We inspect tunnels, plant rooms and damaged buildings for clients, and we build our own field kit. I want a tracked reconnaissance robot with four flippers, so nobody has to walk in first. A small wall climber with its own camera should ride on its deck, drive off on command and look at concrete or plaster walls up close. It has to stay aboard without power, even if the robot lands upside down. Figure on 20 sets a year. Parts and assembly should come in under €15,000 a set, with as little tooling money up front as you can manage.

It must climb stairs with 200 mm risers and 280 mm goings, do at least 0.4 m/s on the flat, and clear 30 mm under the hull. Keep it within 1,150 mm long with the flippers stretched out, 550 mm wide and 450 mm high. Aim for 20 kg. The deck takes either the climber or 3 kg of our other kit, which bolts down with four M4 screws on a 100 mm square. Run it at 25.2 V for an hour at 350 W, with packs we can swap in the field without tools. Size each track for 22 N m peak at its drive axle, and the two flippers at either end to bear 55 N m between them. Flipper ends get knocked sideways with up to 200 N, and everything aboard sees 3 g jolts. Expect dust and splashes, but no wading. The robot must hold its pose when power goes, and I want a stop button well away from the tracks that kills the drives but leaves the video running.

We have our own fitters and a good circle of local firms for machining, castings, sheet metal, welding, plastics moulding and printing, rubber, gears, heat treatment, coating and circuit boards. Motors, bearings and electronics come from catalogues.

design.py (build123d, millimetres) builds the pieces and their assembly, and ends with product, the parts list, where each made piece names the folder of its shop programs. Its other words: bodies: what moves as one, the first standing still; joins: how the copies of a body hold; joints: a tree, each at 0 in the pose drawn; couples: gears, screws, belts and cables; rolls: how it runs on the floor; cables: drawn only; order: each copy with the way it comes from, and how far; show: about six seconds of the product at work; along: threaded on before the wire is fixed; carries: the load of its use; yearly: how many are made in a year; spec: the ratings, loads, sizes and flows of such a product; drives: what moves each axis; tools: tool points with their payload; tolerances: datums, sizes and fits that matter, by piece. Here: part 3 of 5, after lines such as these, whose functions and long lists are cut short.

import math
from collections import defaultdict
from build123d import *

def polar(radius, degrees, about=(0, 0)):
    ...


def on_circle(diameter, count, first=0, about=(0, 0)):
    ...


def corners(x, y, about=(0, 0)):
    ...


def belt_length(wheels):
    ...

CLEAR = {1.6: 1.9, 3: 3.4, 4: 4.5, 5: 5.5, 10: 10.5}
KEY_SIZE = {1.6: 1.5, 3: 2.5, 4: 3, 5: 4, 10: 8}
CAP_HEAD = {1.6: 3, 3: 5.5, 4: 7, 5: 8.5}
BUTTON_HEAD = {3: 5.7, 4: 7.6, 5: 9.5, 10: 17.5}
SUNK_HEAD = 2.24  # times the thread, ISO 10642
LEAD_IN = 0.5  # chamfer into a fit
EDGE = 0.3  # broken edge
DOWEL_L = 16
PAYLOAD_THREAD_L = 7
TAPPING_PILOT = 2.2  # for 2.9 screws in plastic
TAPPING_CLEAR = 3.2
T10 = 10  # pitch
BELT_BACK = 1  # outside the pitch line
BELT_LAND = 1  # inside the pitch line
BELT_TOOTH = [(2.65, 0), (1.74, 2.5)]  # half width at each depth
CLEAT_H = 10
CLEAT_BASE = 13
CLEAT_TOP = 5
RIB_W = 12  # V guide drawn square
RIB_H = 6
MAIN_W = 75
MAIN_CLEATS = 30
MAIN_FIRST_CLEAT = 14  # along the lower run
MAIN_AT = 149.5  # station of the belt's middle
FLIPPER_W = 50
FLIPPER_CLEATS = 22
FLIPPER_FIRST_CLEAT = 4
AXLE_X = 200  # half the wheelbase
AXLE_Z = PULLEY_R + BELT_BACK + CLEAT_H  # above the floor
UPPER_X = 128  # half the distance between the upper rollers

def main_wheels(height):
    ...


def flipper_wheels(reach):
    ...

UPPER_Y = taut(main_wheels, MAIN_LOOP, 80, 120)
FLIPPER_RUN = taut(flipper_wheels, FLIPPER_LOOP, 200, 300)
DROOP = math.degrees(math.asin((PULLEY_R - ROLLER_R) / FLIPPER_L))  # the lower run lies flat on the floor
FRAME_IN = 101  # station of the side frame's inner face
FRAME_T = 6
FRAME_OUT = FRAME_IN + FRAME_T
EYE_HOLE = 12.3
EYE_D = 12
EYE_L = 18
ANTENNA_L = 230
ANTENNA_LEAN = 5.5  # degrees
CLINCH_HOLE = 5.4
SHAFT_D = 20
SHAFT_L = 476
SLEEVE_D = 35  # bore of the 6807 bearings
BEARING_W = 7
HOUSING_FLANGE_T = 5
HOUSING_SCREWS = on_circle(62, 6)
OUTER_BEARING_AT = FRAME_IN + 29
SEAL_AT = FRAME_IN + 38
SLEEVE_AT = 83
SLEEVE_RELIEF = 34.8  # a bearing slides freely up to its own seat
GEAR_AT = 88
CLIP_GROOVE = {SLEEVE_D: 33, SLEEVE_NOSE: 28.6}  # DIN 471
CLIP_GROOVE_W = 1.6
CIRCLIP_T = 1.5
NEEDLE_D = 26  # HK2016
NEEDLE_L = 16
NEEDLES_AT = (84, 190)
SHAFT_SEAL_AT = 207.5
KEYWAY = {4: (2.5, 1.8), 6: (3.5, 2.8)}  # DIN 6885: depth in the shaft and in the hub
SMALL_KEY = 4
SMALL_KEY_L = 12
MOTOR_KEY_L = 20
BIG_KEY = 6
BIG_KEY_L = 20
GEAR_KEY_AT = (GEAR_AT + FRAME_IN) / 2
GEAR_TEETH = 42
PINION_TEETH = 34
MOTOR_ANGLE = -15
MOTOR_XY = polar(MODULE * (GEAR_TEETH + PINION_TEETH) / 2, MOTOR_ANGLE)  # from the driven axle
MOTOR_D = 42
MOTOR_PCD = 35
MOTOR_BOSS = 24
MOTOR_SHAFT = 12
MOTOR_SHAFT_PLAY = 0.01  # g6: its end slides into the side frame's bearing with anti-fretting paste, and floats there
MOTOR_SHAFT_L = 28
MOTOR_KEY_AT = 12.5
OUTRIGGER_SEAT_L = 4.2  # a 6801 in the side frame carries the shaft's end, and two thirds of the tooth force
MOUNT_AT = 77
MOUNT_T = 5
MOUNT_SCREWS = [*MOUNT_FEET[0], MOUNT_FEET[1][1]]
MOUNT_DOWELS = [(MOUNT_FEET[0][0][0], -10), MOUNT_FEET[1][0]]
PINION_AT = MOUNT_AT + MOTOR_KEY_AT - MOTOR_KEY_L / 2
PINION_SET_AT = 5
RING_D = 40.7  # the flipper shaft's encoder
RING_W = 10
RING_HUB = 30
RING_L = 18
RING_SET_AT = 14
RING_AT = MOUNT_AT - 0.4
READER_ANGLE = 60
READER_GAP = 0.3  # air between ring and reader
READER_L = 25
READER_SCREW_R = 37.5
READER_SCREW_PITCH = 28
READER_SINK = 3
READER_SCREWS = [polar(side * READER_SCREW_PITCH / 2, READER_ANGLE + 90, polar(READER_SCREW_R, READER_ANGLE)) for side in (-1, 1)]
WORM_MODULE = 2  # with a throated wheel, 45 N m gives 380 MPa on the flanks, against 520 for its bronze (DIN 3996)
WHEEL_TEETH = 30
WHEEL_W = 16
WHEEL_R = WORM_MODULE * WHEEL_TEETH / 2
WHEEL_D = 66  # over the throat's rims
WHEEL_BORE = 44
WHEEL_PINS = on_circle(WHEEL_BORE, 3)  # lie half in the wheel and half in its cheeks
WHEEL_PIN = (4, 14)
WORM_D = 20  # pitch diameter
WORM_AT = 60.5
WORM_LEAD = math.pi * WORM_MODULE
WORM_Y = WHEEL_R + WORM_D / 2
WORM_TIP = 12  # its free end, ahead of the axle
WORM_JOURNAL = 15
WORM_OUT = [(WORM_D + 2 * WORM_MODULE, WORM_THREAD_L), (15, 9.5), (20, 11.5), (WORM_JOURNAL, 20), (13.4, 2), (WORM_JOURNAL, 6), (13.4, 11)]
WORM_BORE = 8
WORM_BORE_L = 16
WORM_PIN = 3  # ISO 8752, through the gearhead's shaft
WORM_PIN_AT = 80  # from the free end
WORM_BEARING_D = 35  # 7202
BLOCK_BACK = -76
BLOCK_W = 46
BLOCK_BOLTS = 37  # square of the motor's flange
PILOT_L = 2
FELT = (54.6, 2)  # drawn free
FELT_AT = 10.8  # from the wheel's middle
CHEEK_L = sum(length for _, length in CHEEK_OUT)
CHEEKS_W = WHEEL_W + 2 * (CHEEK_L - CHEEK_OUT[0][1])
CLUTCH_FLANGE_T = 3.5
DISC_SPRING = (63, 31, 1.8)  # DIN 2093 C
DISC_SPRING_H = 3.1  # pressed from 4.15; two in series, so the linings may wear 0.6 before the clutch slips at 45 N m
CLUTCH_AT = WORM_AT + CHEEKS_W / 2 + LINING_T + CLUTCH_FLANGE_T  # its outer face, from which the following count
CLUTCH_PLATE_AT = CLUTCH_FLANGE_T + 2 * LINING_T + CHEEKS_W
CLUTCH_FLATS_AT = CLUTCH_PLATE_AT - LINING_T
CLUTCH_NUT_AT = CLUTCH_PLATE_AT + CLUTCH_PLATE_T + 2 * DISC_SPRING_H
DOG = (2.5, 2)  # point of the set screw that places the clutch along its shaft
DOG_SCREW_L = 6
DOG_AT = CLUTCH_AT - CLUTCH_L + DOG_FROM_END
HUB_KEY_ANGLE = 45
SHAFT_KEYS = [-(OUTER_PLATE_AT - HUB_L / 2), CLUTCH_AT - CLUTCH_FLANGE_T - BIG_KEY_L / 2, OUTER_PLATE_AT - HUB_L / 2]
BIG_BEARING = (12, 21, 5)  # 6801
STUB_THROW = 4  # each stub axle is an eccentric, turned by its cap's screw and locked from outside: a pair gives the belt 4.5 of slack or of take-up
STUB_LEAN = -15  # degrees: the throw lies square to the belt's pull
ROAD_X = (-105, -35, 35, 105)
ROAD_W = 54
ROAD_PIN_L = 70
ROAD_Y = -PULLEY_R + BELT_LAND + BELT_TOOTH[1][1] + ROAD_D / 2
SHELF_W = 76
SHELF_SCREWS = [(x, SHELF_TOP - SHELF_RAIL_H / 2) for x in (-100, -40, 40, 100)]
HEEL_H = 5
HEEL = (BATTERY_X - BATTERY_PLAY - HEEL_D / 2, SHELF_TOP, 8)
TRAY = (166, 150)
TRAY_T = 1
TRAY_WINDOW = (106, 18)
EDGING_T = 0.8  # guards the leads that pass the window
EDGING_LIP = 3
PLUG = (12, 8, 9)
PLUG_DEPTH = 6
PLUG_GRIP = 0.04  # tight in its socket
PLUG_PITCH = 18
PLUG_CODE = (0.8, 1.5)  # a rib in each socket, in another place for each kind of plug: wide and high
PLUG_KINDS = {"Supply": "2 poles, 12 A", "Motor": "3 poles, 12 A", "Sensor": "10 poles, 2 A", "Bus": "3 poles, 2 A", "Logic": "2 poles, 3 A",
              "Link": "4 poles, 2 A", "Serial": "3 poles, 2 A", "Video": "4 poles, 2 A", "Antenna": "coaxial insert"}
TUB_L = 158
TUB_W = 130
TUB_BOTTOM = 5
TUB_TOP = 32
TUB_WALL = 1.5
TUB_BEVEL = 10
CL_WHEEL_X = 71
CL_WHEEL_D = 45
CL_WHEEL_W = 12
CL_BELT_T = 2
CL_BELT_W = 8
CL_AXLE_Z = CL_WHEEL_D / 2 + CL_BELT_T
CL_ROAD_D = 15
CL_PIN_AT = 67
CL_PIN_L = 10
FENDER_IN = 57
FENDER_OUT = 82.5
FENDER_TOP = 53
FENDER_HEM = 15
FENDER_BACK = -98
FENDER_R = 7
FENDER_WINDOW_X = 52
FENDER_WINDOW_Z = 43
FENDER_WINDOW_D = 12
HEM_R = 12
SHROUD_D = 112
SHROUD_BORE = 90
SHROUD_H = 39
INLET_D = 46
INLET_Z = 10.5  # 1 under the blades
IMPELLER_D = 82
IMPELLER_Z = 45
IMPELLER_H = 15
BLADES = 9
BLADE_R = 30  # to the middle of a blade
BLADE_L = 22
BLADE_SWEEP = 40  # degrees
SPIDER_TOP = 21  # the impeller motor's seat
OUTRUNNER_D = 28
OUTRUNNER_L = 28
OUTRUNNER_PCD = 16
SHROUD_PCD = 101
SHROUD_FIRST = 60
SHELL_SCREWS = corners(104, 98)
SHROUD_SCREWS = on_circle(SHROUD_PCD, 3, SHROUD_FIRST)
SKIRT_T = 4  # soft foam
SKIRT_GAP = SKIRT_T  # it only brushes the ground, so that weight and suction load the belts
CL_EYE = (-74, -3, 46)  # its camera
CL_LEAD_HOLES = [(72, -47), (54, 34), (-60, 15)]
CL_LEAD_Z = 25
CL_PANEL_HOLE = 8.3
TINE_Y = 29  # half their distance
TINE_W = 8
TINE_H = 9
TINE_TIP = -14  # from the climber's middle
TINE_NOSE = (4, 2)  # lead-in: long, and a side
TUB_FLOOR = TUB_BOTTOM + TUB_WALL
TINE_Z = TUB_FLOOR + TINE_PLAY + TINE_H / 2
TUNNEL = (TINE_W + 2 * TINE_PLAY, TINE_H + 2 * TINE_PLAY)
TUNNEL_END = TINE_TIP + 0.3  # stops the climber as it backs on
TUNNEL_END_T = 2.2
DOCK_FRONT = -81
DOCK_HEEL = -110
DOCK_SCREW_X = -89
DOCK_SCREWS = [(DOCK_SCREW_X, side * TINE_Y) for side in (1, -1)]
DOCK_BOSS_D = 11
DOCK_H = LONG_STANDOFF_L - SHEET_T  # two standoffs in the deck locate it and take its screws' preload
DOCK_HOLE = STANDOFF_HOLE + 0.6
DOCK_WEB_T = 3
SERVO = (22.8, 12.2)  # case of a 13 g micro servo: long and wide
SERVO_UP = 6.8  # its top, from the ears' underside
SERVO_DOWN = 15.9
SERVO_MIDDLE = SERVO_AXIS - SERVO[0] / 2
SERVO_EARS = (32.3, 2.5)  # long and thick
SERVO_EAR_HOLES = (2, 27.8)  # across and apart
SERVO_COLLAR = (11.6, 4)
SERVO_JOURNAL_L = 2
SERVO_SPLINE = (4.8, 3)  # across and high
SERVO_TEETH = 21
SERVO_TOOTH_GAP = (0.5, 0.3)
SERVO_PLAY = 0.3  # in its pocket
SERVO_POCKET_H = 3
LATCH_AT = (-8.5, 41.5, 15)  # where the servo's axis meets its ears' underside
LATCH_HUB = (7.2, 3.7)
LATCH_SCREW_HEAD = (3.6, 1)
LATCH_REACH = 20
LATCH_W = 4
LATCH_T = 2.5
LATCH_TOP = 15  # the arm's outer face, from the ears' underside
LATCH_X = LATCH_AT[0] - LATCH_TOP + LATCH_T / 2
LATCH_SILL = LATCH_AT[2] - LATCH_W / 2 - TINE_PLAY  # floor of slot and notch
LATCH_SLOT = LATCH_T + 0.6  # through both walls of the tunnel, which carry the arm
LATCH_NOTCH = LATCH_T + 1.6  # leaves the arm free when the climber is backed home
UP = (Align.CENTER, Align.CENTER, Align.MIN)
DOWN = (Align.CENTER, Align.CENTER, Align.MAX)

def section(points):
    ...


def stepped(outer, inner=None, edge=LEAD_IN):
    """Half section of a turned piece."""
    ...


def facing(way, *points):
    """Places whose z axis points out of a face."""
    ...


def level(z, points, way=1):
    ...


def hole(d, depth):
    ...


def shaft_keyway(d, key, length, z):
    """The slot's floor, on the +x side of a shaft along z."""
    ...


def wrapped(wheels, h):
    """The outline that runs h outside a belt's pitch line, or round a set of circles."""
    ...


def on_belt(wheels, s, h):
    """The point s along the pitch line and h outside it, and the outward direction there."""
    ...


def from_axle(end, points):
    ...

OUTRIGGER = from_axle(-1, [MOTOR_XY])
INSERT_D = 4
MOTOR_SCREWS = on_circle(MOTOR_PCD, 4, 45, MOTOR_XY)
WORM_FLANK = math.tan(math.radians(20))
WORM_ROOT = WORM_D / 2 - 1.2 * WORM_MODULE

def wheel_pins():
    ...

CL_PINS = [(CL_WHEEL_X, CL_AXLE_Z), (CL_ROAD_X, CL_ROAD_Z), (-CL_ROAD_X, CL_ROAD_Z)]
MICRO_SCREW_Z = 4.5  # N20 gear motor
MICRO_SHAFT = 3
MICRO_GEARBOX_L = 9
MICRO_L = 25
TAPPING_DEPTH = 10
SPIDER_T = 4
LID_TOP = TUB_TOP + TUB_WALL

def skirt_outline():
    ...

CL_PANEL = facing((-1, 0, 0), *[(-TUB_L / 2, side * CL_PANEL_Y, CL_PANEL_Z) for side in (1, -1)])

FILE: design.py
def make_climber_tub():
    def side_view(inset):
        x, z, cut = TUB_L / 2 - inset, TUB_BOTTOM + inset, TUB_BEVEL - 0.6 * inset
        return section([(-x, TUB_TOP), (-x, z + cut), (-x + cut, z), (x - cut, z), (x, z + cut), (x, TUB_TOP)])

    with BuildPart() as tub:
        outside = extrude(side_view(0), TUB_W / 2, both=True)
        extrude(side_view(TUB_WALL), TUB_W / 2 - TUB_WALL, both=True, mode=Mode.SUBTRACT)
        extrude(Pos(0, 0, SKIRT_GAP) * skirt_outline(), TUB_BOTTOM - SKIRT_GAP, dir=(0, 0, 1))  # land for the skirt
        with Locations(*CL_PANEL):
            hole(CL_PANEL_HOLE, TUB_WALL)
        with Locations((0, 0, TUB_BOTTOM)):  # air duct and the motor's spider
            Cylinder(INLET_D / 2 + TUB_WALL, TUB_TOP - TUB_BOTTOM, align=UP)
            Cylinder(INLET_D / 2, TUB_TOP, align=UP, mode=Mode.SUBTRACT)
        with Locations((0, 0, SPIDER_TOP)):
            Cylinder(OUTRUNNER_D / 2 - 2, SPIDER_T, align=DOWN)
            with PolarLocations(0, 2, 45, 180):
                Box(INLET_D + TUB_WALL, SPIDER_T, SPIDER_T, align=DOWN)
        with Locations(*level(SPIDER_TOP, on_circle(OUTRUNNER_PCD, 2))):
            hole(CLEAR[3], SPIDER_T)
        with Locations(*facing((1, 0, 0), (-INLET_D / 2 + 1, 0, CL_LEAD_Z))):
            hole(5, TUB_WALL + 2)  # for the motor's lead
        with Locations(*level(TUB_TOP, SHELL_SCREWS)):
            Cylinder(3.5, TUB_TOP - TUB_BOTTOM - 1, align=DOWN)
            hole(TAPPING_PILOT, TAPPING_DEPTH)
        for side in (1, -1):
            with Locations(*facing((0, side, 0), *[(x, side * CL_PIN_AT, z) for x, z in CL_PINS])):
                Cylinder(4, 11, align=DOWN)
                hole(INSERT_D, SHOULDER_SCREW_B + 2)
            with Locations(*facing((0, side, 0), (-CL_WHEEL_X, side * TUB_W / 2, CL_AXLE_Z))):
                hole(4.3, TUB_WALL)
            with Locations(*facing((0, side, 0), *[(-CL_WHEEL_X, side * TUB_W / 2, CL_AXLE_Z + z) for z in (MICRO_SCREW_Z, -MICRO_SCREW_Z)])):
                hole(CLEAR[1.6], TUB_WALL)
        rearward, forward = (Align.MAX, Align.CENTER, Align.MIN), (Align.MIN, Align.CENTER, Align.MIN)
        with Locations(*[(TUNNEL_END + TUNNEL_END_T, side * TINE_Y, TUB_FLOOR) for side in (1, -1)]):  # blind tunnels for the dock's tines
            tunnels = Box(TUB_L / 2, TUNNEL[0] + 2 * TUB_WALL, TUNNEL[1] + TUB_WALL, align=rearward, mode=Mode.PRIVATE)
        add(tunnels & outside)
        with Locations(*[(TUNNEL_END, side * TINE_Y, TUB_FLOOR) for side in (1, -1)]):
            Box(TUB_L / 2, *TUNNEL, align=rearward, mode=Mode.SUBTRACT)
        with Locations((LATCH_X, TINE_Y, LATCH_SILL)):
            Box(LATCH_SLOT, TUNNEL[0] + 2 * TUB_WALL, TUNNEL[1], align=UP, mode=Mode.SUBTRACT)
        seat, pocket = LATCH_AT[2] - SERVO[1] / 2 - TUB_FLOOR, SERVO[0] + 2 * SERVO_PLAY
        with Locations((LATCH_AT[0] + SERVO_PLAY, LATCH_AT[1] - SERVO_MIDDLE, TUB_FLOOR)):  # the latch servo's pocket
            Box(SERVO_DOWN + TUB_WALL, pocket + 2 * TUB_WALL, seat + SERVO_POCKET_H, align=forward)
            with Locations((0, 0, seat)):
                Box(SERVO_DOWN, pocket, SERVO_POCKET_H, align=forward, mode=Mode.SUBTRACT)
    return tub.part


def make_climber_dock():
    """A fork behind the climber, between its fenders"""
    low, high, neck = TINE_Z - TINE_H / 2, TINE_Z + TINE_H / 2, TINE_TIP - TINE_NOSE[0]
    with BuildPart() as dock:
        with BuildSketch(Plane.XZ.offset(-TINE_Y)) as prong:
            Polygon((DOCK_HEEL, 0), (DOCK_FRONT, 0), (DOCK_FRONT, low), (neck, low), (neck, high), (DOCK_SCREW_X - DOCK_BOSS_D / 2 - 1, high), (DOCK_HEEL, DOCK_WEB_T), align=None)
            fillet(prong.vertices().sort_by_distance((DOCK_FRONT, low, 0))[0], DOCK_WEB_T)
        extrude(amount=TINE_W / 2, both=True)
        for x, less in ((neck, 0), (TINE_TIP, 2 * TINE_NOSE[1])):
            with BuildSketch(Plane.YZ.offset(x)):
                with Locations((TINE_Y, TINE_Z)):
                    Rectangle(TINE_W - less, TINE_H - less)
        loft()
        mirror(about=Plane.XZ)
        with Locations((DOCK_SCREW_X, 0, 0)):
            Box(2 * (DOCK_FRONT - DOCK_SCREW_X), 2 * TINE_Y, DOCK_WEB_T, align=UP)
        with Locations(*level(DOCK_H, DOCK_SCREWS)):
            Cylinder(DOCK_BOSS_D / 2, DOCK_H, align=DOWN)
        with Locations(*level(0, DOCK_SCREWS, -1)):
            CounterSinkHole(DOCK_HOLE / 2, DOCK_HOLE / 2 + LEAD_IN, counter_sink_angle=90)
        with Locations((LATCH_X, TINE_Y, LATCH_SILL)):
            Box(LATCH_NOTCH, TINE_W, TINE_H, align=UP, mode=Mode.SUBTRACT)
    return dock.part


def make_climber_shell():
    with BuildPart() as shell:
        for side in (1, -1):
            with BuildSketch(Plane.YZ.offset(FENDER_BACK)) as fender:
                Polygon(*[(side * y, z) for y, z in ((FENDER_IN, TUB_TOP), (TUB_W / 2 + 0.5, TUB_TOP), (TUB_W / 2 + 0.5, FENDER_HEM), (FENDER_OUT, FENDER_HEM), (FENDER_OUT, FENDER_TOP), (FENDER_IN, FENDER_TOP))][::side], align=None)
                fillet(fender.vertices().group_by(Axis.Y)[-1].sort_by(Axis.X)[-1 if side > 0 else 0], FENDER_R)
            extrude(amount=CL_WHEEL_X - FENDER_BACK, dir=(1, 0, 0))
            with BuildSketch(Plane.YZ.offset(FENDER_BACK + TUB_WALL)) as room:
                Polygon(*[(side * y, z) for y, z in ((FENDER_IN + TUB_WALL, 0), (FENDER_OUT - TUB_WALL, 0), (FENDER_OUT - TUB_WALL, FENDER_TOP - TUB_WALL), (FENDER_IN + TUB_WALL, FENDER_TOP - TUB_WALL))][::side], align=None)
                fillet(room.vertices().group_by(Axis.Y)[-1].sort_by(Axis.X)[-1 if side > 0 else 0], FENDER_R - TUB_WALL)
            extrude(amount=CL_WHEEL_X - FENDER_BACK, dir=(1, 0, 0), mode=Mode.SUBTRACT)
        with BuildSketch(Plane.XZ):  # the hem follows the wheels
            with Locations((FENDER_BACK, FENDER_HEM)):
                Rectangle(HEM_R, HEM_R, align=(Align.MIN, Align.MIN))
            with Locations((FENDER_BACK + HEM_R, FENDER_HEM + HEM_R)):
                Circle(HEM_R, mode=Mode.SUBTRACT)
            with Locations((CL_WHEEL_X, CL_AXLE_Z)):
                Circle(CL_WHEEL_D / 2 - 7)
        extrude(amount=FENDER_OUT, both=True, mode=Mode.SUBTRACT)
        with Locations((0, 0, TUB_TOP)):
            Box(TUB_L, TUB_W, TUB_WALL, align=UP)
        with Locations(*[facing((0, -side, 0), (FENDER_WINDOW_X, side * FENDER_IN, FENDER_WINDOW_Z))[0] for side in (1, -1)]):
            hole(FENDER_WINDOW_D, TUB_WALL)
        with Locations((CL_EYE[0], CL_EYE[1], LID_TOP)):
            Box(TUB_WALL, 18, CL_EYE[2] - LID_TOP, align=UP)
        with Locations(*facing((1, 0, 0), (CL_EYE[0] + TUB_WALL / 2, *CL_EYE[1:]))):
            Cylinder(9, TUB_WALL, align=DOWN)
            hole(EYE_HOLE, TUB_WALL)
        for d, points in ((INLET_D, [(0, 0)]), (TAPPING_CLEAR, SHELL_SCREWS + SHROUD_SCREWS), (5, CL_LEAD_HOLES)):
            with Locations(*level(LID_TOP, points)):
                hole(d, TUB_WALL)
    return shell.part


def make_climber_shroud():
    r, bore = SHROUD_D / 2, SHROUD_BORE / 2
    with BuildPart() as shroud:
        with BuildSketch(Plane.XZ) as wall:
            Polygon((INLET_D / 2, 0), (r, 0), (r, SHROUD_H), (bore, SHROUD_H), (bore, INLET_Z), (INLET_D / 2, INLET_Z), align=None)
            fillet(wall.vertices().group_by(Axis.Y)[-1], 4)
        revolve(axis=Axis.Z)
        with BuildSketch():  # cored from below
            Circle(r - TUB_WALL)
            Circle(bore + TUB_WALL, mode=Mode.SUBTRACT)
            with PolarLocations(SHROUD_PCD / 2, len(SHROUD_SCREWS), SHROUD_FIRST):
                Rectangle(SHROUD_D - SHROUD_BORE, 7, mode=Mode.SUBTRACT)
        extrude(amount=SHROUD_H - 4, mode=Mode.SUBTRACT)
        with BuildSketch():
            Circle(bore)
            Circle(INLET_D / 2 + TUB_WALL, mode=Mode.SUBTRACT)
        extrude(amount=INLET_Z - TUB_WALL, mode=Mode.SUBTRACT)
        with Locations(*level(0, SHROUD_SCREWS, -1)):
            hole(TAPPING_PILOT, TAPPING_DEPTH)
    return shroud.part


IMPELLER_SEAT = SPIDER_TOP + OUTRUNNER_L - IMPELLER_Z


def make_impeller():
    with BuildPart() as impeller:
        with Locations((0, 0, IMPELLER_H)):
            Cylinder(IMPELLER_D / 2, TUB_WALL, align=DOWN)
            Cylinder(7, IMPELLER_H - IMPELLER_SEAT, align=DOWN)
        with PolarLocations(BLADE_R, BLADES):  # swept back
            Box(BLADE_L, TUB_WALL, IMPELLER_H - 1, rotation=(0, 0, BLADE_SWEEP), align=UP)
        with Locations((0, 0, IMPELLER_H)):
            hole(5.2, IMPELLER_H)
    return impeller.part


def climber_wheel(driven):
    with BuildPart() as wheel:
        land = (CL_WHEEL_W - CL_BELT_W - 1) / 2
        revolve(stepped([(CL_WHEEL_D + 2, land), (CL_WHEEL_D, CL_BELT_W + 1), (CL_WHEEL_D + 2, land)], edge=0.3), Axis.Z)
        with BuildSketch():  # cored from inside
            Circle(CL_WHEEL_D / 2 - 3)
            Circle(7, mode=Mode.SUBTRACT)
        extrude(amount=CL_WHEEL_W - 3, mode=Mode.SUBTRACT)
        if driven:
            with BuildSketch():
                Circle(MICRO_SHAFT / 2 + 0.08)
                with Locations((MICRO_SHAFT - 0.42, 0)):
                    Rectangle(MICRO_SHAFT, MICRO_SHAFT, mode=Mode.SUBTRACT)
            extrude(amount=CL_WHEEL_W, mode=Mode.SUBTRACT)
        else:
            with Locations((0, 0, CL_WHEEL_W)):
                hole(4.3, CL_WHEEL_W)
                hole(7.6, CL_WHEEL_W - CL_PIN_L + 0.4)
    return wheel.part


def make_climber_drive_wheel():
    return climber_wheel(driven=True)


def make_climber_idler():
    return climber_wheel(driven=False)


CL_ROAD_OUT = [(CL_ROAD_D, CL_PIN_L - 0.4)]
CL_ROAD_IN = [(4.1, CL_PIN_L - 0.4)]


def make_climber_road_wheel():
    with BuildPart() as wheel:
        revolve(stepped(CL_ROAD_OUT, CL_ROAD_IN), Axis.Z)
    return wheel.part


def make_climber_skirt():
    with BuildPart() as skirt:
        extrude(skirt_outline(), SKIRT_T, dir=(0, 0, 1))
    return skirt.part


# Bought parts

def track_belt(wheels, width, cleats, first):
    length = belt_length(wheels)
    tooth = [(-u, depth) for u, depth in BELT_TOOTH] + BELT_TOOTH[::-1]
    with BuildPart() as belt:
        with BuildSketch():
            add(wrapped(wheels, BELT_BACK))
            with Locations(*[Location(at, out - 90) for at, out in (on_belt(wheels, first + k * length / cleats, BELT_BACK) for k in range(cleats))]):
                Polygon((-CLEAT_BASE / 2, -1.2), (CLEAT_BASE / 2, -1.2), (CLEAT_TOP / 2, CLEAT_H), (-CLEAT_TOP / 2, CLEAT_H), align=None)
            Polygon(*[on_belt(wheels, k * T10 + u, -BELT_LAND - depth)[0] for k in range(round(length / T10)) for u, depth in tooth], align=None, mode=Mode.SUBTRACT)
        extrude(amount=width / 2, both=True)
        with BuildSketch():
            add(wrapped(wheels, 0))
            add(wrapped(wheels, -BELT_LAND - RIB_H), mode=Mode.SUBTRACT)
        extrude(amount=RIB_W / 2, both=True)
    return belt.part


def make_main_belt():
    return track_belt(main_wheels(UPPER_Y), MAIN_W, MAIN_CLEATS, MAIN_FIRST_CLEAT)


def make_flipper_belt():
    return track_belt(flipper_wheels(FLIPPER_RUN), FLIPPER_W, FLIPPER_CLEATS, FLIPPER_FIRST_CLEAT)


def make_climber_belt():
    with BuildPart() as belt:
        with BuildSketch():
            SlotCenterToCenter(2 * CL_WHEEL_X, CL_WHEEL_D + 2 * CL_BELT_T)
            SlotCenterToCenter(2 * CL_WHEEL_X, CL_WHEEL_D, mode=Mode.SUBTRACT)
        extrude(amount=CL_BELT_W / 2, both=True)
    return belt.part


def make_screw(kind, d, length):
    """Origin on the face that bears on the work, shank to -z."""
    r, tip = d / 2, 0.1 * d
    head = {"cap": lambda: [(r, 0), (CAP_HEAD[d] / 2, 0), (CAP_HEAD[d] / 2, 0.9 * d), (0.45 * CAP_HEAD[d], d), (0, d)],
            "button": lambda: [(r, 0), (BUTTON_HEAD[d] / 2, 0), (BUTTON_HEAD[d] / 2, 0.08 * d), (0.42 * BUTTON_HEAD[d], 0.3 * d), (0.26 * BUTTON_HEAD[d], 0.55 * d), (0, 0.55 * d)],
            "sunk": lambda: [(r, r - SUNK_HEAD * r), (SUNK_HEAD * r, 0), (0, 0)],
            "set": lambda: [(r, 0), (0, 0)]}[kind]()
    with BuildPart() as screw:
        revolve(section([(0, -length), (r - tip, -length), (r, tip - length), *head]), Axis.Z)
        with BuildSketch(Plane.XY.offset(head[-1][1])):
            RegularPolygon({"cap": KEY_SIZE[d], "set": d / 2}.get(kind, 0.62 * d) / 2, 6, major_radius=False)
        extrude(amount=-0.4 * d, mode=Mode.SUBTRACT)
    return screw.part


def make_tapping_screw():
    with BuildPart() as screw:
        revolve(section([(0, -9.5), (0.3, -9.5), (1.45, -7.2), (1.45, 0), (2.75, 0), (2.75, 1.4), (1.8, 2.4), (0, 2.4)]), Axis.Z)
        with Locations((0, 0, 2.4)):
            with PolarLocations(0, 2, 0, 180):
                Box(3, 0.6, 1.4, align=DOWN, mode=Mode.SUBTRACT)
    return screw.part


def make_round(outer, inner=None, edge=0.2, at=0):
    """A plain round bought part from its (diameter, length) steps, starting at z = at."""
    with BuildPart() as part:
        revolve(Pos(0, 0, at) * stepped(outer, inner and [(inner, sum(length for _, length in outer))], edge), Axis.Z)
    return part.part


def make_inner_ring(bore, outside, width):
    return make_round([(bore + 0.32 * (outside - bore), width)], bore)


def make_outer_ring(bore, outside, width):
    """With its balls and their covers, which lie below the faces."""
    race = 0.32 * (outside - bore)
    with BuildPart() as ring:
        revolve(stepped([(outside, width)], [(outside - race, 0.3), (bore + race + 0.2, width - 0.6), (outside - race, 0.3)], 0.2), Axis.Z)
    return ring.part


def make_lip_seal(bore, outside, width):
    r, big = bore / 2, outside / 2
    with BuildPart() as seal:
        revolve(section([(big, 0), (big, width), (r + 0.8, width), (r + 0.8, 0.5 * width), (r, 0.3 * width), (r + 0.6, 0), (r + 1.4, 0), (r + 1.4, width - 1), (big - 0.9, width - 1), (big - 0.9, 0)]), Axis.Z)
    return seal.part


NEEDLE_ROLLER = 2  # needle diameter
NEEDLE_COUNT = 26  # needles
NEEDLE_WALL = 1  # cup wall


def make_needle_bearing_cup():
    with BuildPart() as cup:
        Cylinder(NEEDLE_D / 2, NEEDLE_L)
        fillet(cup.edges().filter_by(GeomType.CIRCLE), 0.8 * NEEDLE_WALL)  # drawn and rolled over
        Cylinder(NEEDLE_D / 2 - NEEDLE_WALL, NEEDLE_L - 2 * NEEDLE_WALL, mode=Mode.SUBTRACT)
        Cylinder(SHAFT_D / 2 + 0.2 * NEEDLE_ROLLER, NEEDLE_L, mode=Mode.SUBTRACT)  # the lips keep the cage in
    return Pos(0, 0, NEEDLE_L / 2) * cup.part


def make_needle_bearing_needles():
    middle, room = (SHAFT_D + NEEDLE_ROLLER) / 2, NEEDLE_L - 2 * NEEDLE_WALL
    with BuildPart() as needles:
        Cylinder(middle + 0.25 * NEEDLE_ROLLER, room - 0.2)  # the cage
        Cylinder(middle - 0.2 * NEEDLE_ROLLER, room, mode=Mode.SUBTRACT)
        with PolarLocations(middle, NEEDLE_COUNT):
            Cylinder(NEEDLE_ROLLER / 2 - 0.01, room - 0.4 * NEEDLE_ROLLER - 0.6)
    return Pos(0, 0, NEEDLE_L / 2) * needles.part


SHOULDER_SCREW_D = 4  # shoulder diameter, h8
SHOULDER_SCREW_L = 10  # shoulder length, +0.25 / 0
SHOULDER_SCREW_M = 3  # thread, major diameter
SHOULDER_SCREW_PITCH = 0.5  # thread pitch
SHOULDER_SCREW_B = 7  # thread length below the shoulder, neck included
SHOULDER_SCREW_NECK = 2.2  # neck diameter between thread and shoulder
SHOULDER_SCREW_NECKW = 1.5  # neck length, without thread
SHOULDER_SCREW_RELIEF = 1  # grinding relief under the head, where the shoulder doesn't guide
SHOULDER_SCREW_HEAD = 7  # head diameter
SHOULDER_SCREW_K = 3  # head height
SHOULDER_SCREW_HEX = 2  # hexagon socket, across flats
SHOULDER_SCREW_SOCKET = 1.5  # socket depth


def make_shoulder_screw():
    with BuildPart() as screw:
        with Locations((0, 0, SHOULDER_SCREW_L + SHOULDER_SCREW_K)):
            Cylinder(SHOULDER_SCREW_HEAD / 2, SHOULDER_SCREW_K, align=DOWN)
        chamfer(screw.edges().group_by(Axis.Z)[-1], 0.04 * SHOULDER_SCREW_HEAD)
        with BuildSketch(Plane.XY.offset(SHOULDER_SCREW_L + SHOULDER_SCREW_K)):
            RegularPolygon(SHOULDER_SCREW_HEX / 2, 6, major_radius=False)
        extrude(amount=-SHOULDER_SCREW_SOCKET, mode=Mode.SUBTRACT)
        with Locations((0, 0, SHOULDER_SCREW_L)):
            Cylinder(0.47 * SHOULDER_SCREW_D, SHOULDER_SCREW_RELIEF, align=DOWN)
        with Locations((0, 0, SHOULDER_SCREW_L - SHOULDER_SCREW_RELIEF)):
            Cylinder(SHOULDER_SCREW_D / 2, SHOULDER_SCREW_L - SHOULDER_SCREW_RELIEF, align=DOWN)  # the ground shoulder
        chamfer(screw.edges().group_by(Axis.Z)[0], 0.03 * SHOULDER_SCREW_D)
        Cylinder(SHOULDER_SCREW_NECK / 2, SHOULDER_SCREW_NECKW, align=DOWN)
        with Locations((0, 0, -SHOULDER_SCREW_NECKW)):
            Cylinder(SHOULDER_SCREW_M / 2, SHOULDER_SCREW_B - SHOULDER_SCREW_NECKW, align=DOWN)  # the thread, at its major diameter
        chamfer(screw.edges().group_by(Axis.Z)[0], 0.6 * SHOULDER_SCREW_PITCH)
    return screw.part


def make_spring_pin(d, length, taper):
    """ISO 8752, drawn as it sits in its hole: origin at one end, slot to -y."""
    wall = 0.2 * d
    with BuildPart() as pin:
        with Locations((0, 0, -length / 2)):
            Cylinder(d / 2, length)
            chamfer(pin.edges().filter_by(GeomType.CIRCLE), taper, 0.5 * wall)
            Cylinder(d / 2 - wall, length, mode=Mode.SUBTRACT)
        with Locations((0, -d / 2, -length / 2)):
            Box(0.12 * d, d, length, mode=Mode.SUBTRACT)
    return pin.part


def make_circlip(d):
    r = CLIP_GROOVE[d] / 2
    with BuildPart() as clip:
        with BuildSketch():
            with Locations((0, 0.8)):
                Circle(r + 3.1)
            with Locations((-5, -r - 2.3), (5, -r - 2.3)):
                Circle(2.6)
                Circle(1.2, mode=Mode.SUBTRACT)
            Circle(r, mode=Mode.SUBTRACT)
            Rectangle(5, 2 * r, align=(Align.CENTER, Align.MAX), mode=Mode.SUBTRACT)
        extrude(amount=CIRCLIP_T)
    return clip.part


def make_key(size, length):
    with BuildPart() as key:
        with BuildSketch():
            SlotOverall(length, size)
        extrude(amount=size)
    return key.part


def make_disc_spring():
    outside, bore, t = DISC_SPRING
    with BuildPart() as spring:
        revolve(section([(outside / 2, 0), (outside / 2, t), (bore / 2, DISC_SPRING_H), (bore / 2, DISC_SPRING_H - t)]), Axis.Z)
    return spring.part


def wheel_gap(z):
    """The room that the worm's thread needs as it rolls through the wheel, z from the wheel's middle plane."""
    deep = math.sqrt((WORM_OUT[0][0] / 2) ** 2 - z**2)
    shallow, floor = WORM_Y - WHEEL_D / 2, WORM_Y - math.sqrt((WORM_D - WORM_ROOT) ** 2 - z**2)

    def touch(side, v):
        r, y = math.hypot(v, z), WORM_Y - v
        x = side * (WORM_LEAD / 4 - (r - WORM_D / 2) * WORM_FLANK) - WORM_LEAD * math.atan2(z, v) / math.tau
        rolled = (WHEEL_R - y) / (side * WORM_FLANK * v / r - WORM_LEAD * z / (math.tau * r**2))
        return polar(math.hypot(rolled, y), math.degrees(math.atan2(y, rolled) + (rolled - x) / WHEEL_R))

    left, right = [[touch(side, v) for v in (deep, (deep + shallow) / 2, shallow)] for side in (-1, 1)]
    with BuildSketch() as gap:
        with BuildLine():
            Polyline(left[0], (left[0][0], floor), (right[0][0], floor), right[0])
            ThreePointArc(*right)
            Line(right[2], left[2])
            ThreePointArc(*left[::-1])
        make_face()
    return Pos(0, 0, z) * gap.face()


def make_worm_wheel():
    """Throated, with a gap on +y."""
    with BuildPart() as gap:
        loft([wheel_gap(k * (WHEEL_W + 0.4) / 6) for k in range(-3, 4)])
    with BuildPart() as wheel:
        revolve(Pos(0, 0, -WHEEL_W / 2) * stepped([(WHEEL_D, WHEEL_W)], [(WHEEL_BORE, WHEEL_W)]), Axis.Z)
        with BuildSketch(Plane.XZ):
            with Locations((WORM_Y, 0)):
                Circle(WORM_D / 2 - WORM_MODULE)
        revolve(axis=Axis.Z, mode=Mode.SUBTRACT)
        with PolarLocations(0, WHEEL_TEETH):
            add(gap.part, mode=Mode.SUBTRACT)
        extrude(wheel_pins(), WHEEL_W, both=True, mode=Mode.SUBTRACT)
    return wheel.part


def make_nut(d, across, height):
    with BuildPart() as nut:
        with BuildSketch():
            RegularPolygon(across / 2, 6, major_radius=False)
            Circle(d / 2, mode=Mode.SUBTRACT)
        extrude(amount=height)
    return nut.part


def make_payload_nut():
    """Closed at its inner end, so that no hole passes the deck."""
    with BuildPart() as nut:
        revolve(Pos(0, 0, -1) * stepped([(CLINCH_HOLE, 1), (7.9, 3.8), (5.2, 7.4)], edge=0.1), Axis.Z)
        with Locations(*level(-1, [(0, 0)], -1)):
            hole(4, PAYLOAD_THREAD_L)
    return nut.part


def make_impeller_nut():
    with BuildPart() as nut:
        add(make_nut(5, 8, 4.7))
        add(make_round([(7.5, 1.5)], 5, 0.3, 4.7))  # the nylon ring's collar
    return nut.part


def make_lock_nut():
    with BuildPart() as nut:
        revolve(stepped([(21, 1), (25, 4)], [(WORM_JOURNAL, 5)], 0.3), Axis.Z)
        with PolarLocations(12.5, 4):
            Box(4, 4, 10, mode=Mode.SUBTRACT)
    return nut.part


TRACK_MOTOR = [(30, 12), (40, 24), (MOTOR_D - 0.4, 62), (MOTOR_D, 46)]  # encoder, brake, motor, gearhead
FLIPPER_MOTOR = [(40, 22), (43, 30), (MOTOR_D, 48)]  # brake, flat motor, gearhead
FLANGE_T = 4
TRACK_MOTOR_L = sum(n for _, n in TRACK_MOTOR)
FLIPPER_MOTOR_L = sum(n for _, n in FLIPPER_MOTOR) + FLANGE_T


def make_track_motor():
    with BuildPart() as motor:
        revolve(Pos(0, 0, -TRACK_MOTOR_L) * stepped(TRACK_MOTOR + [(MOTOR_BOSS, PILOT_L)]), Axis.Z)
        with Locations(*level(0, on_circle(MOTOR_PCD, 4, 45))):
            hole(4, 8)
        with Locations((0, 0, PILOT_L)):
            hole(MOTOR_SHAFT + 0.2, 10)
    return motor.part


def make_track_motor_shaft():
    with BuildPart() as shaft:
        revolve(Pos(0, 0, -8) * stepped([(MOTOR_SHAFT - MOTOR_SHAFT_PLAY, MOTOR_SHAFT_L + 8)]), Axis.Z)
        extrude(shaft_keyway(MOTOR_SHAFT, SMALL_KEY, MOTOR_KEY_L, MOTOR_KEY_AT), SMALL_KEY, dir=(1, 0, 0), mode=Mode.SUBTRACT)
    return shaft.part


def make_flipper_motor():
    with BuildPart() as motor:
        revolve(Pos(0, 0, -FLIPPER_MOTOR_L) * stepped(FLIPPER_MOTOR + [(MOTOR_D - 2, FLANGE_T), (WORM_BEARING_D - 0.04, PILOT_L)]), Axis.Z)
        with BuildSketch():
            RectangleRounded(BLOCK_W, BLOCK_W, 3)
            with Locations(*corners(BLOCK_BOLTS, BLOCK_BOLTS)):
                Circle(CLEAR[4] / 2, mode=Mode.SUBTRACT)
        extrude(amount=-FLANGE_T)
        with Locations((0, 0, PILOT_L)):
            hole(WORM_BORE + 0.2, 10)
            hole(WORM_JOURNAL + 1, PILOT_L)
    return motor.part


def make_flipper_motor_shaft():
    with BuildPart() as shaft:
        revolve(Pos(0, 0, -8) * stepped([(WORM_BORE, 8 + WORM_BORE_L)], edge=EDGE), Axis.Z)
        with Locations(*facing((1, 0, 0), (WORM_BORE / 2, 0, WORM_TIP - WORM_PIN_AT - BLOCK_BACK))):
            hole(WORM_PIN, WORM_BORE)
    return shaft.part


def make_micro_motor_shaft():
    with BuildPart() as shaft:
        revolve(Pos(0, 0, -4) * stepped([(MICRO_SHAFT, 14)], edge=EDGE), Axis.Z)
        with Locations((MICRO_SHAFT / 2 - 0.5, 0, 1)):  # the flat
            Box(MICRO_SHAFT, MICRO_SHAFT, 10, align=(Align.MIN, Align.CENTER, Align.MIN), mode=Mode.SUBTRACT)
    return shaft.part


def make_dog_screw():
    with BuildPart() as screw:
        add(make_screw("set", 4, DOG_SCREW_L - DOG[1]))
        with Locations((0, 0, -DOG_SCREW_L)):
            Cylinder(DOG[0] / 2, DOG[1], align=UP)
    return screw.part


def make_encoder_ring():
    with BuildPart() as ring:
        revolve(stepped([(RING_D, RING_W), (RING_HUB, RING_L - RING_W)], [(SHAFT_D + 0.02, RING_L)], 0.3), Axis.Z)
        with Locations(*facing((-1, 0, 0), (-RING_HUB / 2, 0, RING_SET_AT))):
            hole(4, RING_HUB / 2)
    return ring.part


def make_encoder_reader():
    with BuildPart() as reader:
        with Locations((RING_D / 2 + READER_GAP, 0, 0)):
            Box(READER_L, 35, RING_W, align=(Align.MIN, Align.CENTER, Align.MIN))
        fillet(reader.edges().filter_by(Axis.Z), 1.5)
        with Locations(*level(RING_W, [(READER_SCREW_R, side * READER_SCREW_PITCH / 2) for side in (1, -1)])):
            hole(CLEAR[3], RING_W)
            hole(5.8, READER_SINK)
    return reader.part


def plug_outline(kind, grip=0):
    with BuildSketch() as outline:
        Rectangle(PLUG[0] + grip, PLUG[1] + grip)
        chamfer(outline.vertices().group_by(Axis.Y)[-1], 2)  # the key
        with Locations((list(PLUG_KINDS).index(kind) - len(PLUG_KINDS) // 2, -PLUG[1] / 2)):
            Rectangle(PLUG_CODE[0] + 2 * grip, 2 * (PLUG_CODE[1] + grip), mode=Mode.SUBTRACT)
    return outline.sketch


def plug_row(plugs):
    return [(k - (len(plugs) - 1) / 2) * PLUG_PITCH for k in range(len(plugs))]


def make_plug(kind):
    with BuildPart() as plug:
        extrude(plug_outline(kind, PLUG_GRIP), PLUG[2])
    return plug.part


def make_unit(size, screw_x, plugs):
    """A cased electronic unit, with two tapped holes in its base and a row of coded sockets on top."""
    with BuildPart() as unit:
        Box(*size, align=UP)
        fillet(unit.edges().filter_by(Axis.Z), 2)
        extrude([Pos(x, 0, size[2]) * plug_outline(kind).face() for x, kind in zip(plug_row(plugs), plugs.values())], PLUG_DEPTH, dir=(0, 0, -1), mode=Mode.SUBTRACT)
        with Locations(*level(0, [(-screw_x, 0), (screw_x, 0)], -1)):
            hole(3, 6)
    return unit.part


def make_block(size, edge):
    with BuildPart() as block:
        Box(*size, align=UP)
        fillet(block.edges(), edge)
    return block.part


def make_edging():
    with BuildPart() as strip:
        with BuildSketch(Plane.XY.offset(-EDGING_T)):
            SlotOverall(*[size + 2 * EDGING_LIP for size in TRAY_WINDOW])
            SlotOverall(*[size - 2 * EDGING_T for size in TRAY_WINDOW], mode=Mode.SUBTRACT)
        extrude(amount=TRAY_T + 2 * EDGING_T)
        with BuildSketch():
            Rectangle(*TRAY)
            SlotOverall(*TRAY_WINDOW, mode=Mode.SUBTRACT)
        extrude(amount=TRAY_T, mode=Mode.SUBTRACT)
    return strip.part


def make_eye():
    """A camera or a lamp in a threaded barrel, with a lens in its bezel."""
    with BuildPart() as eye:
        revolve(Pos(0, 0, -EYE_L) * stepped([(EYE_D, EYE_L), (16, 3)]), Axis.Z)
        with Locations((0, 0, 3)):
            hole(9, 1)
    return eye.part


SWITCH_BODY = [(15, 16), (16, 14), (19, 3), (14, 9)]
SWITCH_KNOB = [(15, 16)]
ESTOP_D = 16  # threaded body in the hole
ESTOP_THREAD_L = 9.5
ESTOP_COLLAR = (20, 5)
ESTOP_STEM = 13
ESTOP_HEAD = (30, 14)
ESTOP_RISE = 27  # head's top above the panel
ESTOP_TRAVEL = 4  # to the latch
ESTOP_NUT = (20, 4)
ESTOP_PANEL = 2  # that its nut is drawn for
ESTOP_DEEP = 28  # behind the panel's front, without solder tabs
ESTOP_BLOCK = (8.8, 17.8)  # each of two contact blocks
ESTOP_TAB = (2.8, 0.5, 6)
ESTOP_TABS = corners(ESTOP_BLOCK[0], 13)


def make_estop_body():
    with BuildPart() as body:
        Cylinder(ESTOP_COLLAR[0] / 2, ESTOP_COLLAR[1], align=UP)
        fillet(body.edges().group_by(Axis.Z)[-1], 1.2)
        Cylinder(ESTOP_D / 2, ESTOP_THREAD_L, align=DOWN)
        with Locations((0, 0, ESTOP_COLLAR[1])):
            hole(ESTOP_STEM + 0.1, ESTOP_TRAVEL + 1)
    return body.part

def make_estop_head():
    with BuildPart() as head:
        with Locations((0, 0, ESTOP_RISE)):
            Cylinder(ESTOP_HEAD[0] / 2, ESTOP_HEAD[1], align=DOWN)
            fillet(head.edges().group_by(Axis.Z)[-1], ESTOP_HEAD[1] / 2)
            fillet(head.edges().group_by(Axis.Z)[0], 1.5)
            Cylinder(ESTOP_STEM / 2, ESTOP_RISE - ESTOP_COLLAR[1] + 1, align=DOWN)
    return head.part


def make_estop_nut():
    with BuildPart() as nut:
        with Locations((0, 0, -ESTOP_PANEL)):
            Cylinder(ESTOP_NUT[0] / 2, ESTOP_NUT[1], align=DOWN)
            with PolarLocations(ESTOP_NUT[0] / 2, 12):
                hole(0.1 * ESTOP_NUT[0], ESTOP_NUT[1])
            hole(ESTOP_D, ESTOP_NUT[1])
    return nut.part


def make_estop_contacts():
    with BuildPart() as contacts:
        with Locations((0, 0, -ESTOP_THREAD_L)):
            Box(ESTOP_COLLAR[0], ESTOP_COLLAR[0], 6, align=DOWN)  # coupling on the body's end
            fillet(contacts.edges().filter_by(Axis.Z), 2)
            with GridLocations(ESTOP_BLOCK[0], 0, 2, 1):
                Box(ESTOP_BLOCK[0] - 0.3, ESTOP_BLOCK[1], ESTOP_DEEP - ESTOP_THREAD_L, align=DOWN)
        with Locations(*[(x, y, -ESTOP_DEEP) for x, y in ESTOP_TABS]):
            Box(*ESTOP_TAB, align=DOWN)
    return contacts.part


def make_battery_socket():
    with BuildPart() as socket:
        revolve(Pos(0, 0, -16) * stepped([(12, 16), (18, 8)]), Axis.Z)
        with Locations((0, 0, 8)):
            hole(11, 7)
    return socket.part


def make_antenna():
    with BuildPart() as whip:
        Cylinder(6, 16, align=UP)
        with Locations((0, 0, 16)):
            Sphere(6.6)  # knuckle
        lean = Plane(Pos(0, 0, 16) * Rot(0, ANTENNA_LEAN, 0))
        revolve(lean * section([(0, 0), (6.3, 0), (6.3, 45), (5, 120), (2.6, ANTENNA_L - 18), (1.5, ANTENNA_L - 16), (0, ANTENNA_L - 16)]), Axis(lean.origin, lean.z_dir))
        Cylinder(6.35 / 2, 8, align=UP, mode=Mode.SUBTRACT)
    return whip.part


def make_micro_motor():
    with BuildPart() as motor:
        Box(10, 12, MICRO_GEARBOX_L, align=DOWN)
        with BuildSketch(Plane.XY.offset(-MICRO_GEARBOX_L)):
            Circle(6)
            Rectangle(10, 12, mode=Mode.INTERSECT)
        extrude(amount=MICRO_GEARBOX_L - MICRO_L)
        with Locations(*level(0, [(0, MICRO_SCREW_Z), (0, -MICRO_SCREW_Z)])):
            hole(1.6, 3)
        hole(MICRO_SHAFT + 0.1, 4)
    return motor.part


def make_outrunner_stator():
    with BuildPart() as stator:
        revolve(stepped([(OUTRUNNER_D - 2, 6), (OUTRUNNER_D - 5, 16)]), Axis.Z)
        with Locations(*level(0, on_circle(OUTRUNNER_PCD, 2), -1)):
            hole(3, 5)
    return stator.part


def make_outrunner_bell():
    with BuildPart() as bell:
        revolve(Pos(0, 0, 6.5) * stepped([(OUTRUNNER_D, OUTRUNNER_L - 6.5), (5, 18)]), Axis.Z)
        Cylinder(OUTRUNNER_D / 2 - 2.4, 22.1, align=UP, mode=Mode.SUBTRACT)
    return bell.part


def make_latch_servo():
    """Origin on the output's axis, under the ears."""
    with BuildPart() as servo:
        with Locations((SERVO_MIDDLE, 0, SERVO_UP)):
            Box(*SERVO, SERVO_UP + SERVO_DOWN, align=DOWN)
        with Locations((SERVO_MIDDLE, 0, SERVO_EARS[1])):
            Box(SERVO_EARS[0], SERVO[1], SERVO_EARS[1], align=DOWN)
            with GridLocations(SERVO_EAR_HOLES[1], 0, 2, 1):
                hole(SERVO_EAR_HOLES[0], SERVO_EARS[1])
        with Locations((0, 0, SERVO_UP + SERVO_COLLAR[1])):
            Cylinder(SERVO_COLLAR[0] / 2, SERVO_COLLAR[1], align=DOWN)
            hole(SERVO_SPLINE[0] + 0.1, SERVO_JOURNAL_L)
    return servo.part


def make_latch_servo_output():
    with BuildPart() as output:
        with Locations((0, 0, SERVO_UP + SERVO_COLLAR[1] + SERVO_SPLINE[1])):
            Cylinder(SERVO_SPLINE[0] / 2, SERVO_SPLINE[1] + SERVO_JOURNAL_L, align=DOWN)
            with PolarLocations(SERVO_SPLINE[0] / 2, SERVO_TEETH):
                Box(*SERVO_TOOTH_GAP, SERVO_SPLINE[1], align=DOWN, mode=Mode.SUBTRACT)
    return output.part


def make_latch_arm():
    """Drawn in one with the head of the M2 screw that keeps it on the servo's spline"""
    spline = make_latch_servo_output()
    with BuildPart() as arm:
        with Locations((0, 0, LATCH_TOP)):
            Cylinder(LATCH_HUB[0] / 2, LATCH_HUB[1], align=DOWN)
            Cylinder(LATCH_SCREW_HEAD[0] / 2, LATCH_SCREW_HEAD[1], align=UP)
        with BuildSketch(Plane.XY.offset(LATCH_TOP)):
            SlotOverall(LATCH_REACH, LATCH_W, align=(Align.MIN, Align.CENTER))
        extrude(amount=-LATCH_T)
        add(spline, mode=Mode.SUBTRACT)
    return arm.part


# Where each copy sits, what it moves with, and the order in which it goes in

PLACES, WHERE = defaultdict(list), {}
BODIES = defaultdict(list, hull=[])
JOINTS, JOINS, COUPLES, DRIVES, ORDER = [], [], [], [], []
SCREWS = {}  # name: kind, thread, length
SCREW_KINDS = {"cap": ("Cap screw", "ISO4762"), "button": ("Button screw", "ISO7380"), "sunk": ("Countersunk screw", "ISO10642"), "set": ("Set screw", "ISO4026")}
KEYS = {"Small key": (SMALL_KEY, SMALL_KEY_L), "Motor key": (SMALL_KEY, MOTOR_KEY_L), "Big key": (BIG_KEY, BIG_KEY_L)}
X, Y, Z = Vector(1, 0, 0), Vector(0, 1, 0), Vector(0, 0, 1)


def at(x, y, z, turn=0, flip=False):
    return Pos(x, y, z) * Rot(0, 0, turn) * Rot(180 * flip, 0, 0)


def point(place, *xyz):
    return [round(v, 3) for v in (place * Pos(*xyz)).position]


def direction(place, way):
    return [round(v, 5) for v in (place * Pos(way)).position - place.position]


def copy(name, place, body="hull"):
    PLACES[name].append(place)
    label = f"{name}-{len(PLACES[name])}"
    WHERE[label] = place
    BODIES[body].append(label)
    return label


def put(labels, travel, way=Z, frame=None):
    """A step of the order. The copies come from `way`, in `frame` or else in the first copy's own axes."""
    labels = [labels] if isinstance(labels, str) else labels
    return [{"put": labels, "from": direction(frame or WHERE[labels[0]], way), "travel": travel}]


def first(*labels):
    return [{"put": list(labels)}]


def group(name, steps):
    ORDER.append({"group": name, "steps": steps})
    return "@" + name


def fitted(name, places, travel, body="hull", way=Z):
    """Copies that all go in the same way."""
    return put([copy(name, place, body) for place in places], travel, way)


def screws(kind, d, length, places, body="hull", travel=None):
    name = f"{SCREW_KINDS[kind][0]} M{d}x{length}"
    SCREWS[name] = kind, d, length
    return fitted(name, places, travel or length + 2, body)


def pattern(frame, z, points, flip=False):
    return [frame * at(x, y, z, flip=flip) for x, y in points]


def joined(how, base, steps):
    JOINS.extend([label, base, how] for step in steps for label in step["put"])
    return steps


def bearing(size, place, shaft, housing, bodies, travel=10, way=Z):
    """A ball bearing, pressed on the shaft or into the housing that is named; a ring with none is a sliding fit. Returns its step."""
    rings = [copy(f"Bearing {size} {ring} ring", place, body) for ring, body in zip(("inner", "outer"), bodies)]
    JOINS.extend([ring, seat, "press"] for ring, seat in zip(rings, (shaft, housing)) if seat)
    return put(rings, travel, way)


def key(name, shaft_place, d, z, body):
    size = KEYS[name][0]
    return fitted(name, [shaft_place * Pos(d / 2 - KEYWAY[size][0], 0, z) * Rot(0, 90, 0)], size, body)


def circlip(d, place, body):
    return [{"put": [copy(f"Circlip {d}", place * at(0, 0, (CLIP_GROOVE_W - CIRCLIP_T) / 2), body)], "in_place": "opened"}]


def hinge(body, place, on="hull", axis=(0, 1, 0), name=None):
    JOINTS.append({"name": name or body, "type": "hinge", "on": on, "moves": body, "at": point(place, 0, 0, 0), "axis": list(axis)})


def dowels(side, points, part, frame):
    steps = fitted("Dowel", [place * Rot(0, 0, 90) for place in pattern(side, FRAME_OUT, points)], DOWEL_L + 2)
    return joined("press", frame, joined("press", part, steps))


SIDES = {"right": Pos(0, 0, AXLE_Z) * Rot(90, 0, 0), "left": Pos(0, 0, AXLE_Z) * Rot(0, 0, 180) * Rot(90, 0, 0)}
PAIR = {("right", 1): "front", ("right", -1): "rear", ("left", 1): "rear", ("left", -1): "front"}  # +1: the worm's end, -1: the motor's end
SHAFT_TURN = HUB_KEY_ANGLE - DROOP
PINION_TURN = 180 + MOTOR_ANGLE * (1 + GEAR_TEETH / PINION_TEETH) + 180 / PINION_TEETH
WHEEL_TURN = math.degrees((2.25 * WORM_LEAD - WORM_TIP) / WHEEL_R)
FRAMES, GEARS, WHEELS = {}, {}, {}


def wheel_body(side, end):
    return f"{side} {'drive' if end < 0 else 'idler'} wheel"


def side_unit(side):
    """A side frame with the pinion's bearing, its hubs, stub axles and road rollers."""
    s = SIDES[side]
    frame = FRAMES[side] = copy("Side frame", s * at(0, 0, FRAME_IN))
    outrigger = s * at(*OUTRIGGER[0], FRAME_IN + OUTRIGGER_SEAT_L - BIG_BEARING[2])
    steps = first(frame) + bearing(6801, outrigger, None, frame, (f"{side} pinion", "hull"), way=-Z)  # by its outer ring, while the bare frame lies flat on the anvil
    for end in (-1, 1):
        axle, body, flippers = s * at(end * AXLE_X, 0, 0), wheel_body(side, end), f"{PAIR[side, end]} flippers"
        hinge(body, axle * at(0, 0, MAIN_AT), name=f"{side} track" if end < 0 else None)
        sleeve = copy("Sleeve", axle * at(0, 0, SLEEVE_AT), body)
        inside = first(sleeve)
        for z, way in zip(NEEDLES_AT, (-Z, Z)):
            cup, needles = copy("Needle cup", axle * at(0, 0, z), body), copy("Needle cage", axle * at(0, 0, z), flippers)
            JOINS.append([cup, sleeve, "press"])
            inside += put([cup, needles], 25, way)
        inside += joined("press", sleeve, fitted("Shaft seal", [axle * at(0, 0, SHAFT_SEAL_AT)], 8, body))
        housing = copy("Bearing housing", axle * at(0, 0, FRAME_IN))
        outside = first(housing)
        outside += bearing(6807, axle * at(0, 0, FRAME_IN), sleeve, housing, (body, "hull"), 20, -Z) + fitted("Hub spacer", [axle * at(0, 0, FRAME_IN + BEARING_W)], 40, body)
        outside += bearing(6807, axle * at(0, 0, OUTER_BEARING_AT), sleeve, housing, (body, "hull"), 20)
        outside += joined("press", housing, fitted("Sleeve seal", [axle * at(0, 0, SEAL_AT)], 10))
        steps += put(group(f"{body} housing", outside), 10, Z, s)
        steps += screws("cap", 4, 10, pattern(axle, FRAME_OUT + HOUSING_FLANGE_T, HOUSING_SCREWS))
        steps += put(group(f"{body} sleeve", inside), 70, Z, s)  # against an anvil under the inner bearing's inner ring
        if end < 0:
            steps += key("Small key", axle, SLEEVE_RELIEF, GEAR_KEY_AT, body)
            GEARS[side] = copy("Spur gear", axle * at(0, 0, GEAR_AT), body)
            steps += put(GEARS[side], 25, -Z)
        else:
            steps += fitted("Sleeve collar", [axle * at(0, 0, GEAR_AT)], 25, body, -Z)
        steps += circlip(SLEEVE_D, axle * at(0, 0, GEAR_AT - CLIP_GROOVE_W), body)
        stub = s * at(end * UPPER_X, UPPER_Y, FRAME_IN, 90 - end * (90 - STUB_LEAN))
        eccentric = first(copy("Stub axle", stub)) + fitted("Stub nut", [stub * at(STUB_THROW, 0, FRAME_T)], 12, way=-Z)
        steps += put(group(f"{body} stub", eccentric), 10, Z, s)
    shelf = copy("Track frame", s * at(0, 0, FRAME_OUT))
    rollers = first(shelf)
    for k, x in enumerate(ROAD_X, 1):
        place = s * at(x, ROAD_Y, MAIN_AT - ROAD_W / 2)
        hinge(f"{side} road roller {k}", place)
        rollers += fitted("Road roller", [place], 40, f"{side} road roller {k}", -Y)
    rollers += joined("press", shelf, fitted("Road pin", pattern(s, FRAME_OUT + SHELF_W - ROAD_PIN_L, [(x, ROAD_Y) for x in ROAD_X]), ROAD_PIN_L + 2))
    heel = WHERE[shelf] * facing((0, 1, 0), HEEL)[0]
    rollers += fitted("Heel bush", [heel], 10) + screws("cap", 4, 10, [heel * Pos(0, 0, HEEL_H)])
    steps += put(group(f"{side} track frame", rollers), 10, Z, s)
    steps += screws("cap", 5, 16, pattern(s, FRAME_IN, SHELF_SCREWS, True))
    return group(f"{side} side", steps)


def shaft_unit(side):
    """The flipper shaft whose worm sits on this side, with its clutch and encoder ring."""
    body, axle = f"{PAIR[side, 1]} flippers", SIDES[side] * at(AXLE_X, 0, 0, SHAFT_TURN)
    hinge(body, axle, axis=direction(axle, Z))  # positive raises the tips
    shaft = copy("Flipper shaft", axle * at(0, 0, -SHAFT_L / 2), body)
    hub, wheel = axle * at(0, 0, CLUTCH_AT, flip=True), SIDES[side] * at(AXLE_X, 0, WORM_AT, WHEEL_TURN)
    WHEELS[side], cheeks = copy("Worm wheel", wheel, body), []
    for name, face in (("outer", wheel), ("inner", wheel * Rot(180, 0, 0))):
        cheek = first(copy("Clutch cheek", face * at(0, 0, CHEEKS_W / 2 - CHEEK_L), body)) + fitted("Felt ring", [face * at(0, 0, FELT_AT - FELT[1] / 2)], 15, way=-Z)
        cheeks.append(put(group(f"{body} {name} cheek", cheek), 70, Z, hub))
    clutch = first(copy("Clutch hub", hub, body)) + fitted("Friction ring", [hub * at(0, 0, CLUTCH_FLANGE_T)], 70, body) + cheeks[0] + put(WHEELS[side], 60, -Z)
    clutch += fitted("Wheel pin", pattern(wheel, -WHEEL_PIN[1] / 2, WHEEL_PINS), 20, body, -Z) + cheeks[1]
    clutch += fitted("Friction ring", [hub * at(0, 0, CLUTCH_FLATS_AT)], 35, body) + fitted("Clutch plate", [hub * at(0, 0, CLUTCH_PLATE_AT)], 30, body)
    rims = hub * at(0, 0, CLUTCH_NUT_AT - DISC_SPRING_H)
    clutch += fitted("Disc spring", [rims * Rot(180, 0, 0)], 25, body, -Z) + fitted("Disc spring", [rims], 25, body) + fitted("Clutch nut", [hub * at(0, 0, CLUTCH_NUT_AT)], 20, body)
    steps = first(shaft) + key("Big key", axle, SHAFT_D, SHAFT_KEYS[1], body) + put(group(f"{body} clutch", clutch), 330, -Z, axle)
    steps += fitted("Dog screw", [axle * Pos(DOG[1] - DOG_SCREW_L - SHAFT_D / 2, 0, DOG_AT) * Rot(0, -90, 0)], 22, body)
    ring = axle * at(0, 0, -RING_AT)
    steps += fitted("Encoder ring", [ring], 195, body, -Z) + screws("set", 4, 5, [ring * Pos(-RING_HUB / 2, 0, RING_SET_AT) * Rot(0, -90, 0)], body)
    return put(group(f"{body} shaft", steps), 340, -Z, SIDES[side])


def track_drive(side):
    s, body = SIDES[side], f"{side} pinion"
    base = s * at(-AXLE_X, 0, MOUNT_AT)
    spindle = base * at(*MOTOR_XY, 0, PINION_TURN)
    hinge(body, spindle)
    mount, motor, shaft = copy("Motor mount", base), copy("Track motor", base * at(*MOTOR_XY, 0)), copy("Track motor shaft", spindle, body)
    pinion = copy("Pinion", spindle * at(0, 0, PINION_AT - MOUNT_AT), body)
    reader = base * at(0, 0, 0, READER_ANGLE, True)
    steps = first(mount) + put([motor, shaft], 35, -Z) + screws("sunk", 4, 12, pattern(base, MOUNT_T, MOTOR_SCREWS))
    steps += key("Motor key", spindle, MOTOR_SHAFT, MOTOR_KEY_AT, body) + put(pinion, 30)
    steps += screws("set", 4, 5, [WHERE[pinion] * Pos(0, MOTOR_SHAFT / 2 + 5, PINION_SET_AT) * Rot(-90, 0, 0)], body)
    steps += fitted("Encoder reader", [reader], 5) + screws("cap", 3, 12, pattern(base, READER_SINK - RING_W, READER_SCREWS, True))
    COUPLES.append({"follows": body, "drive": f"{side} track", "ratio": -GEAR_TEETH / PINION_TEETH, "between": [pinion, GEARS[side]]})
    DRIVES.append({"joint": f"{side} track", "by": [motor, shaft], "rated": 11, "peak": 22, "speed": 400, "brake": True})  # 9.3 N m x 42 / 34 x 0.96
    return (put(group(f"{side} track drive", steps), 40, -Z, s)
            + dowels(s, from_axle(-1, MOUNT_DOWELS), mount, FRAMES[side]) + screws("button", 5, 16, pattern(s, FRAME_OUT, from_axle(-1, MOUNT_SCREWS))))
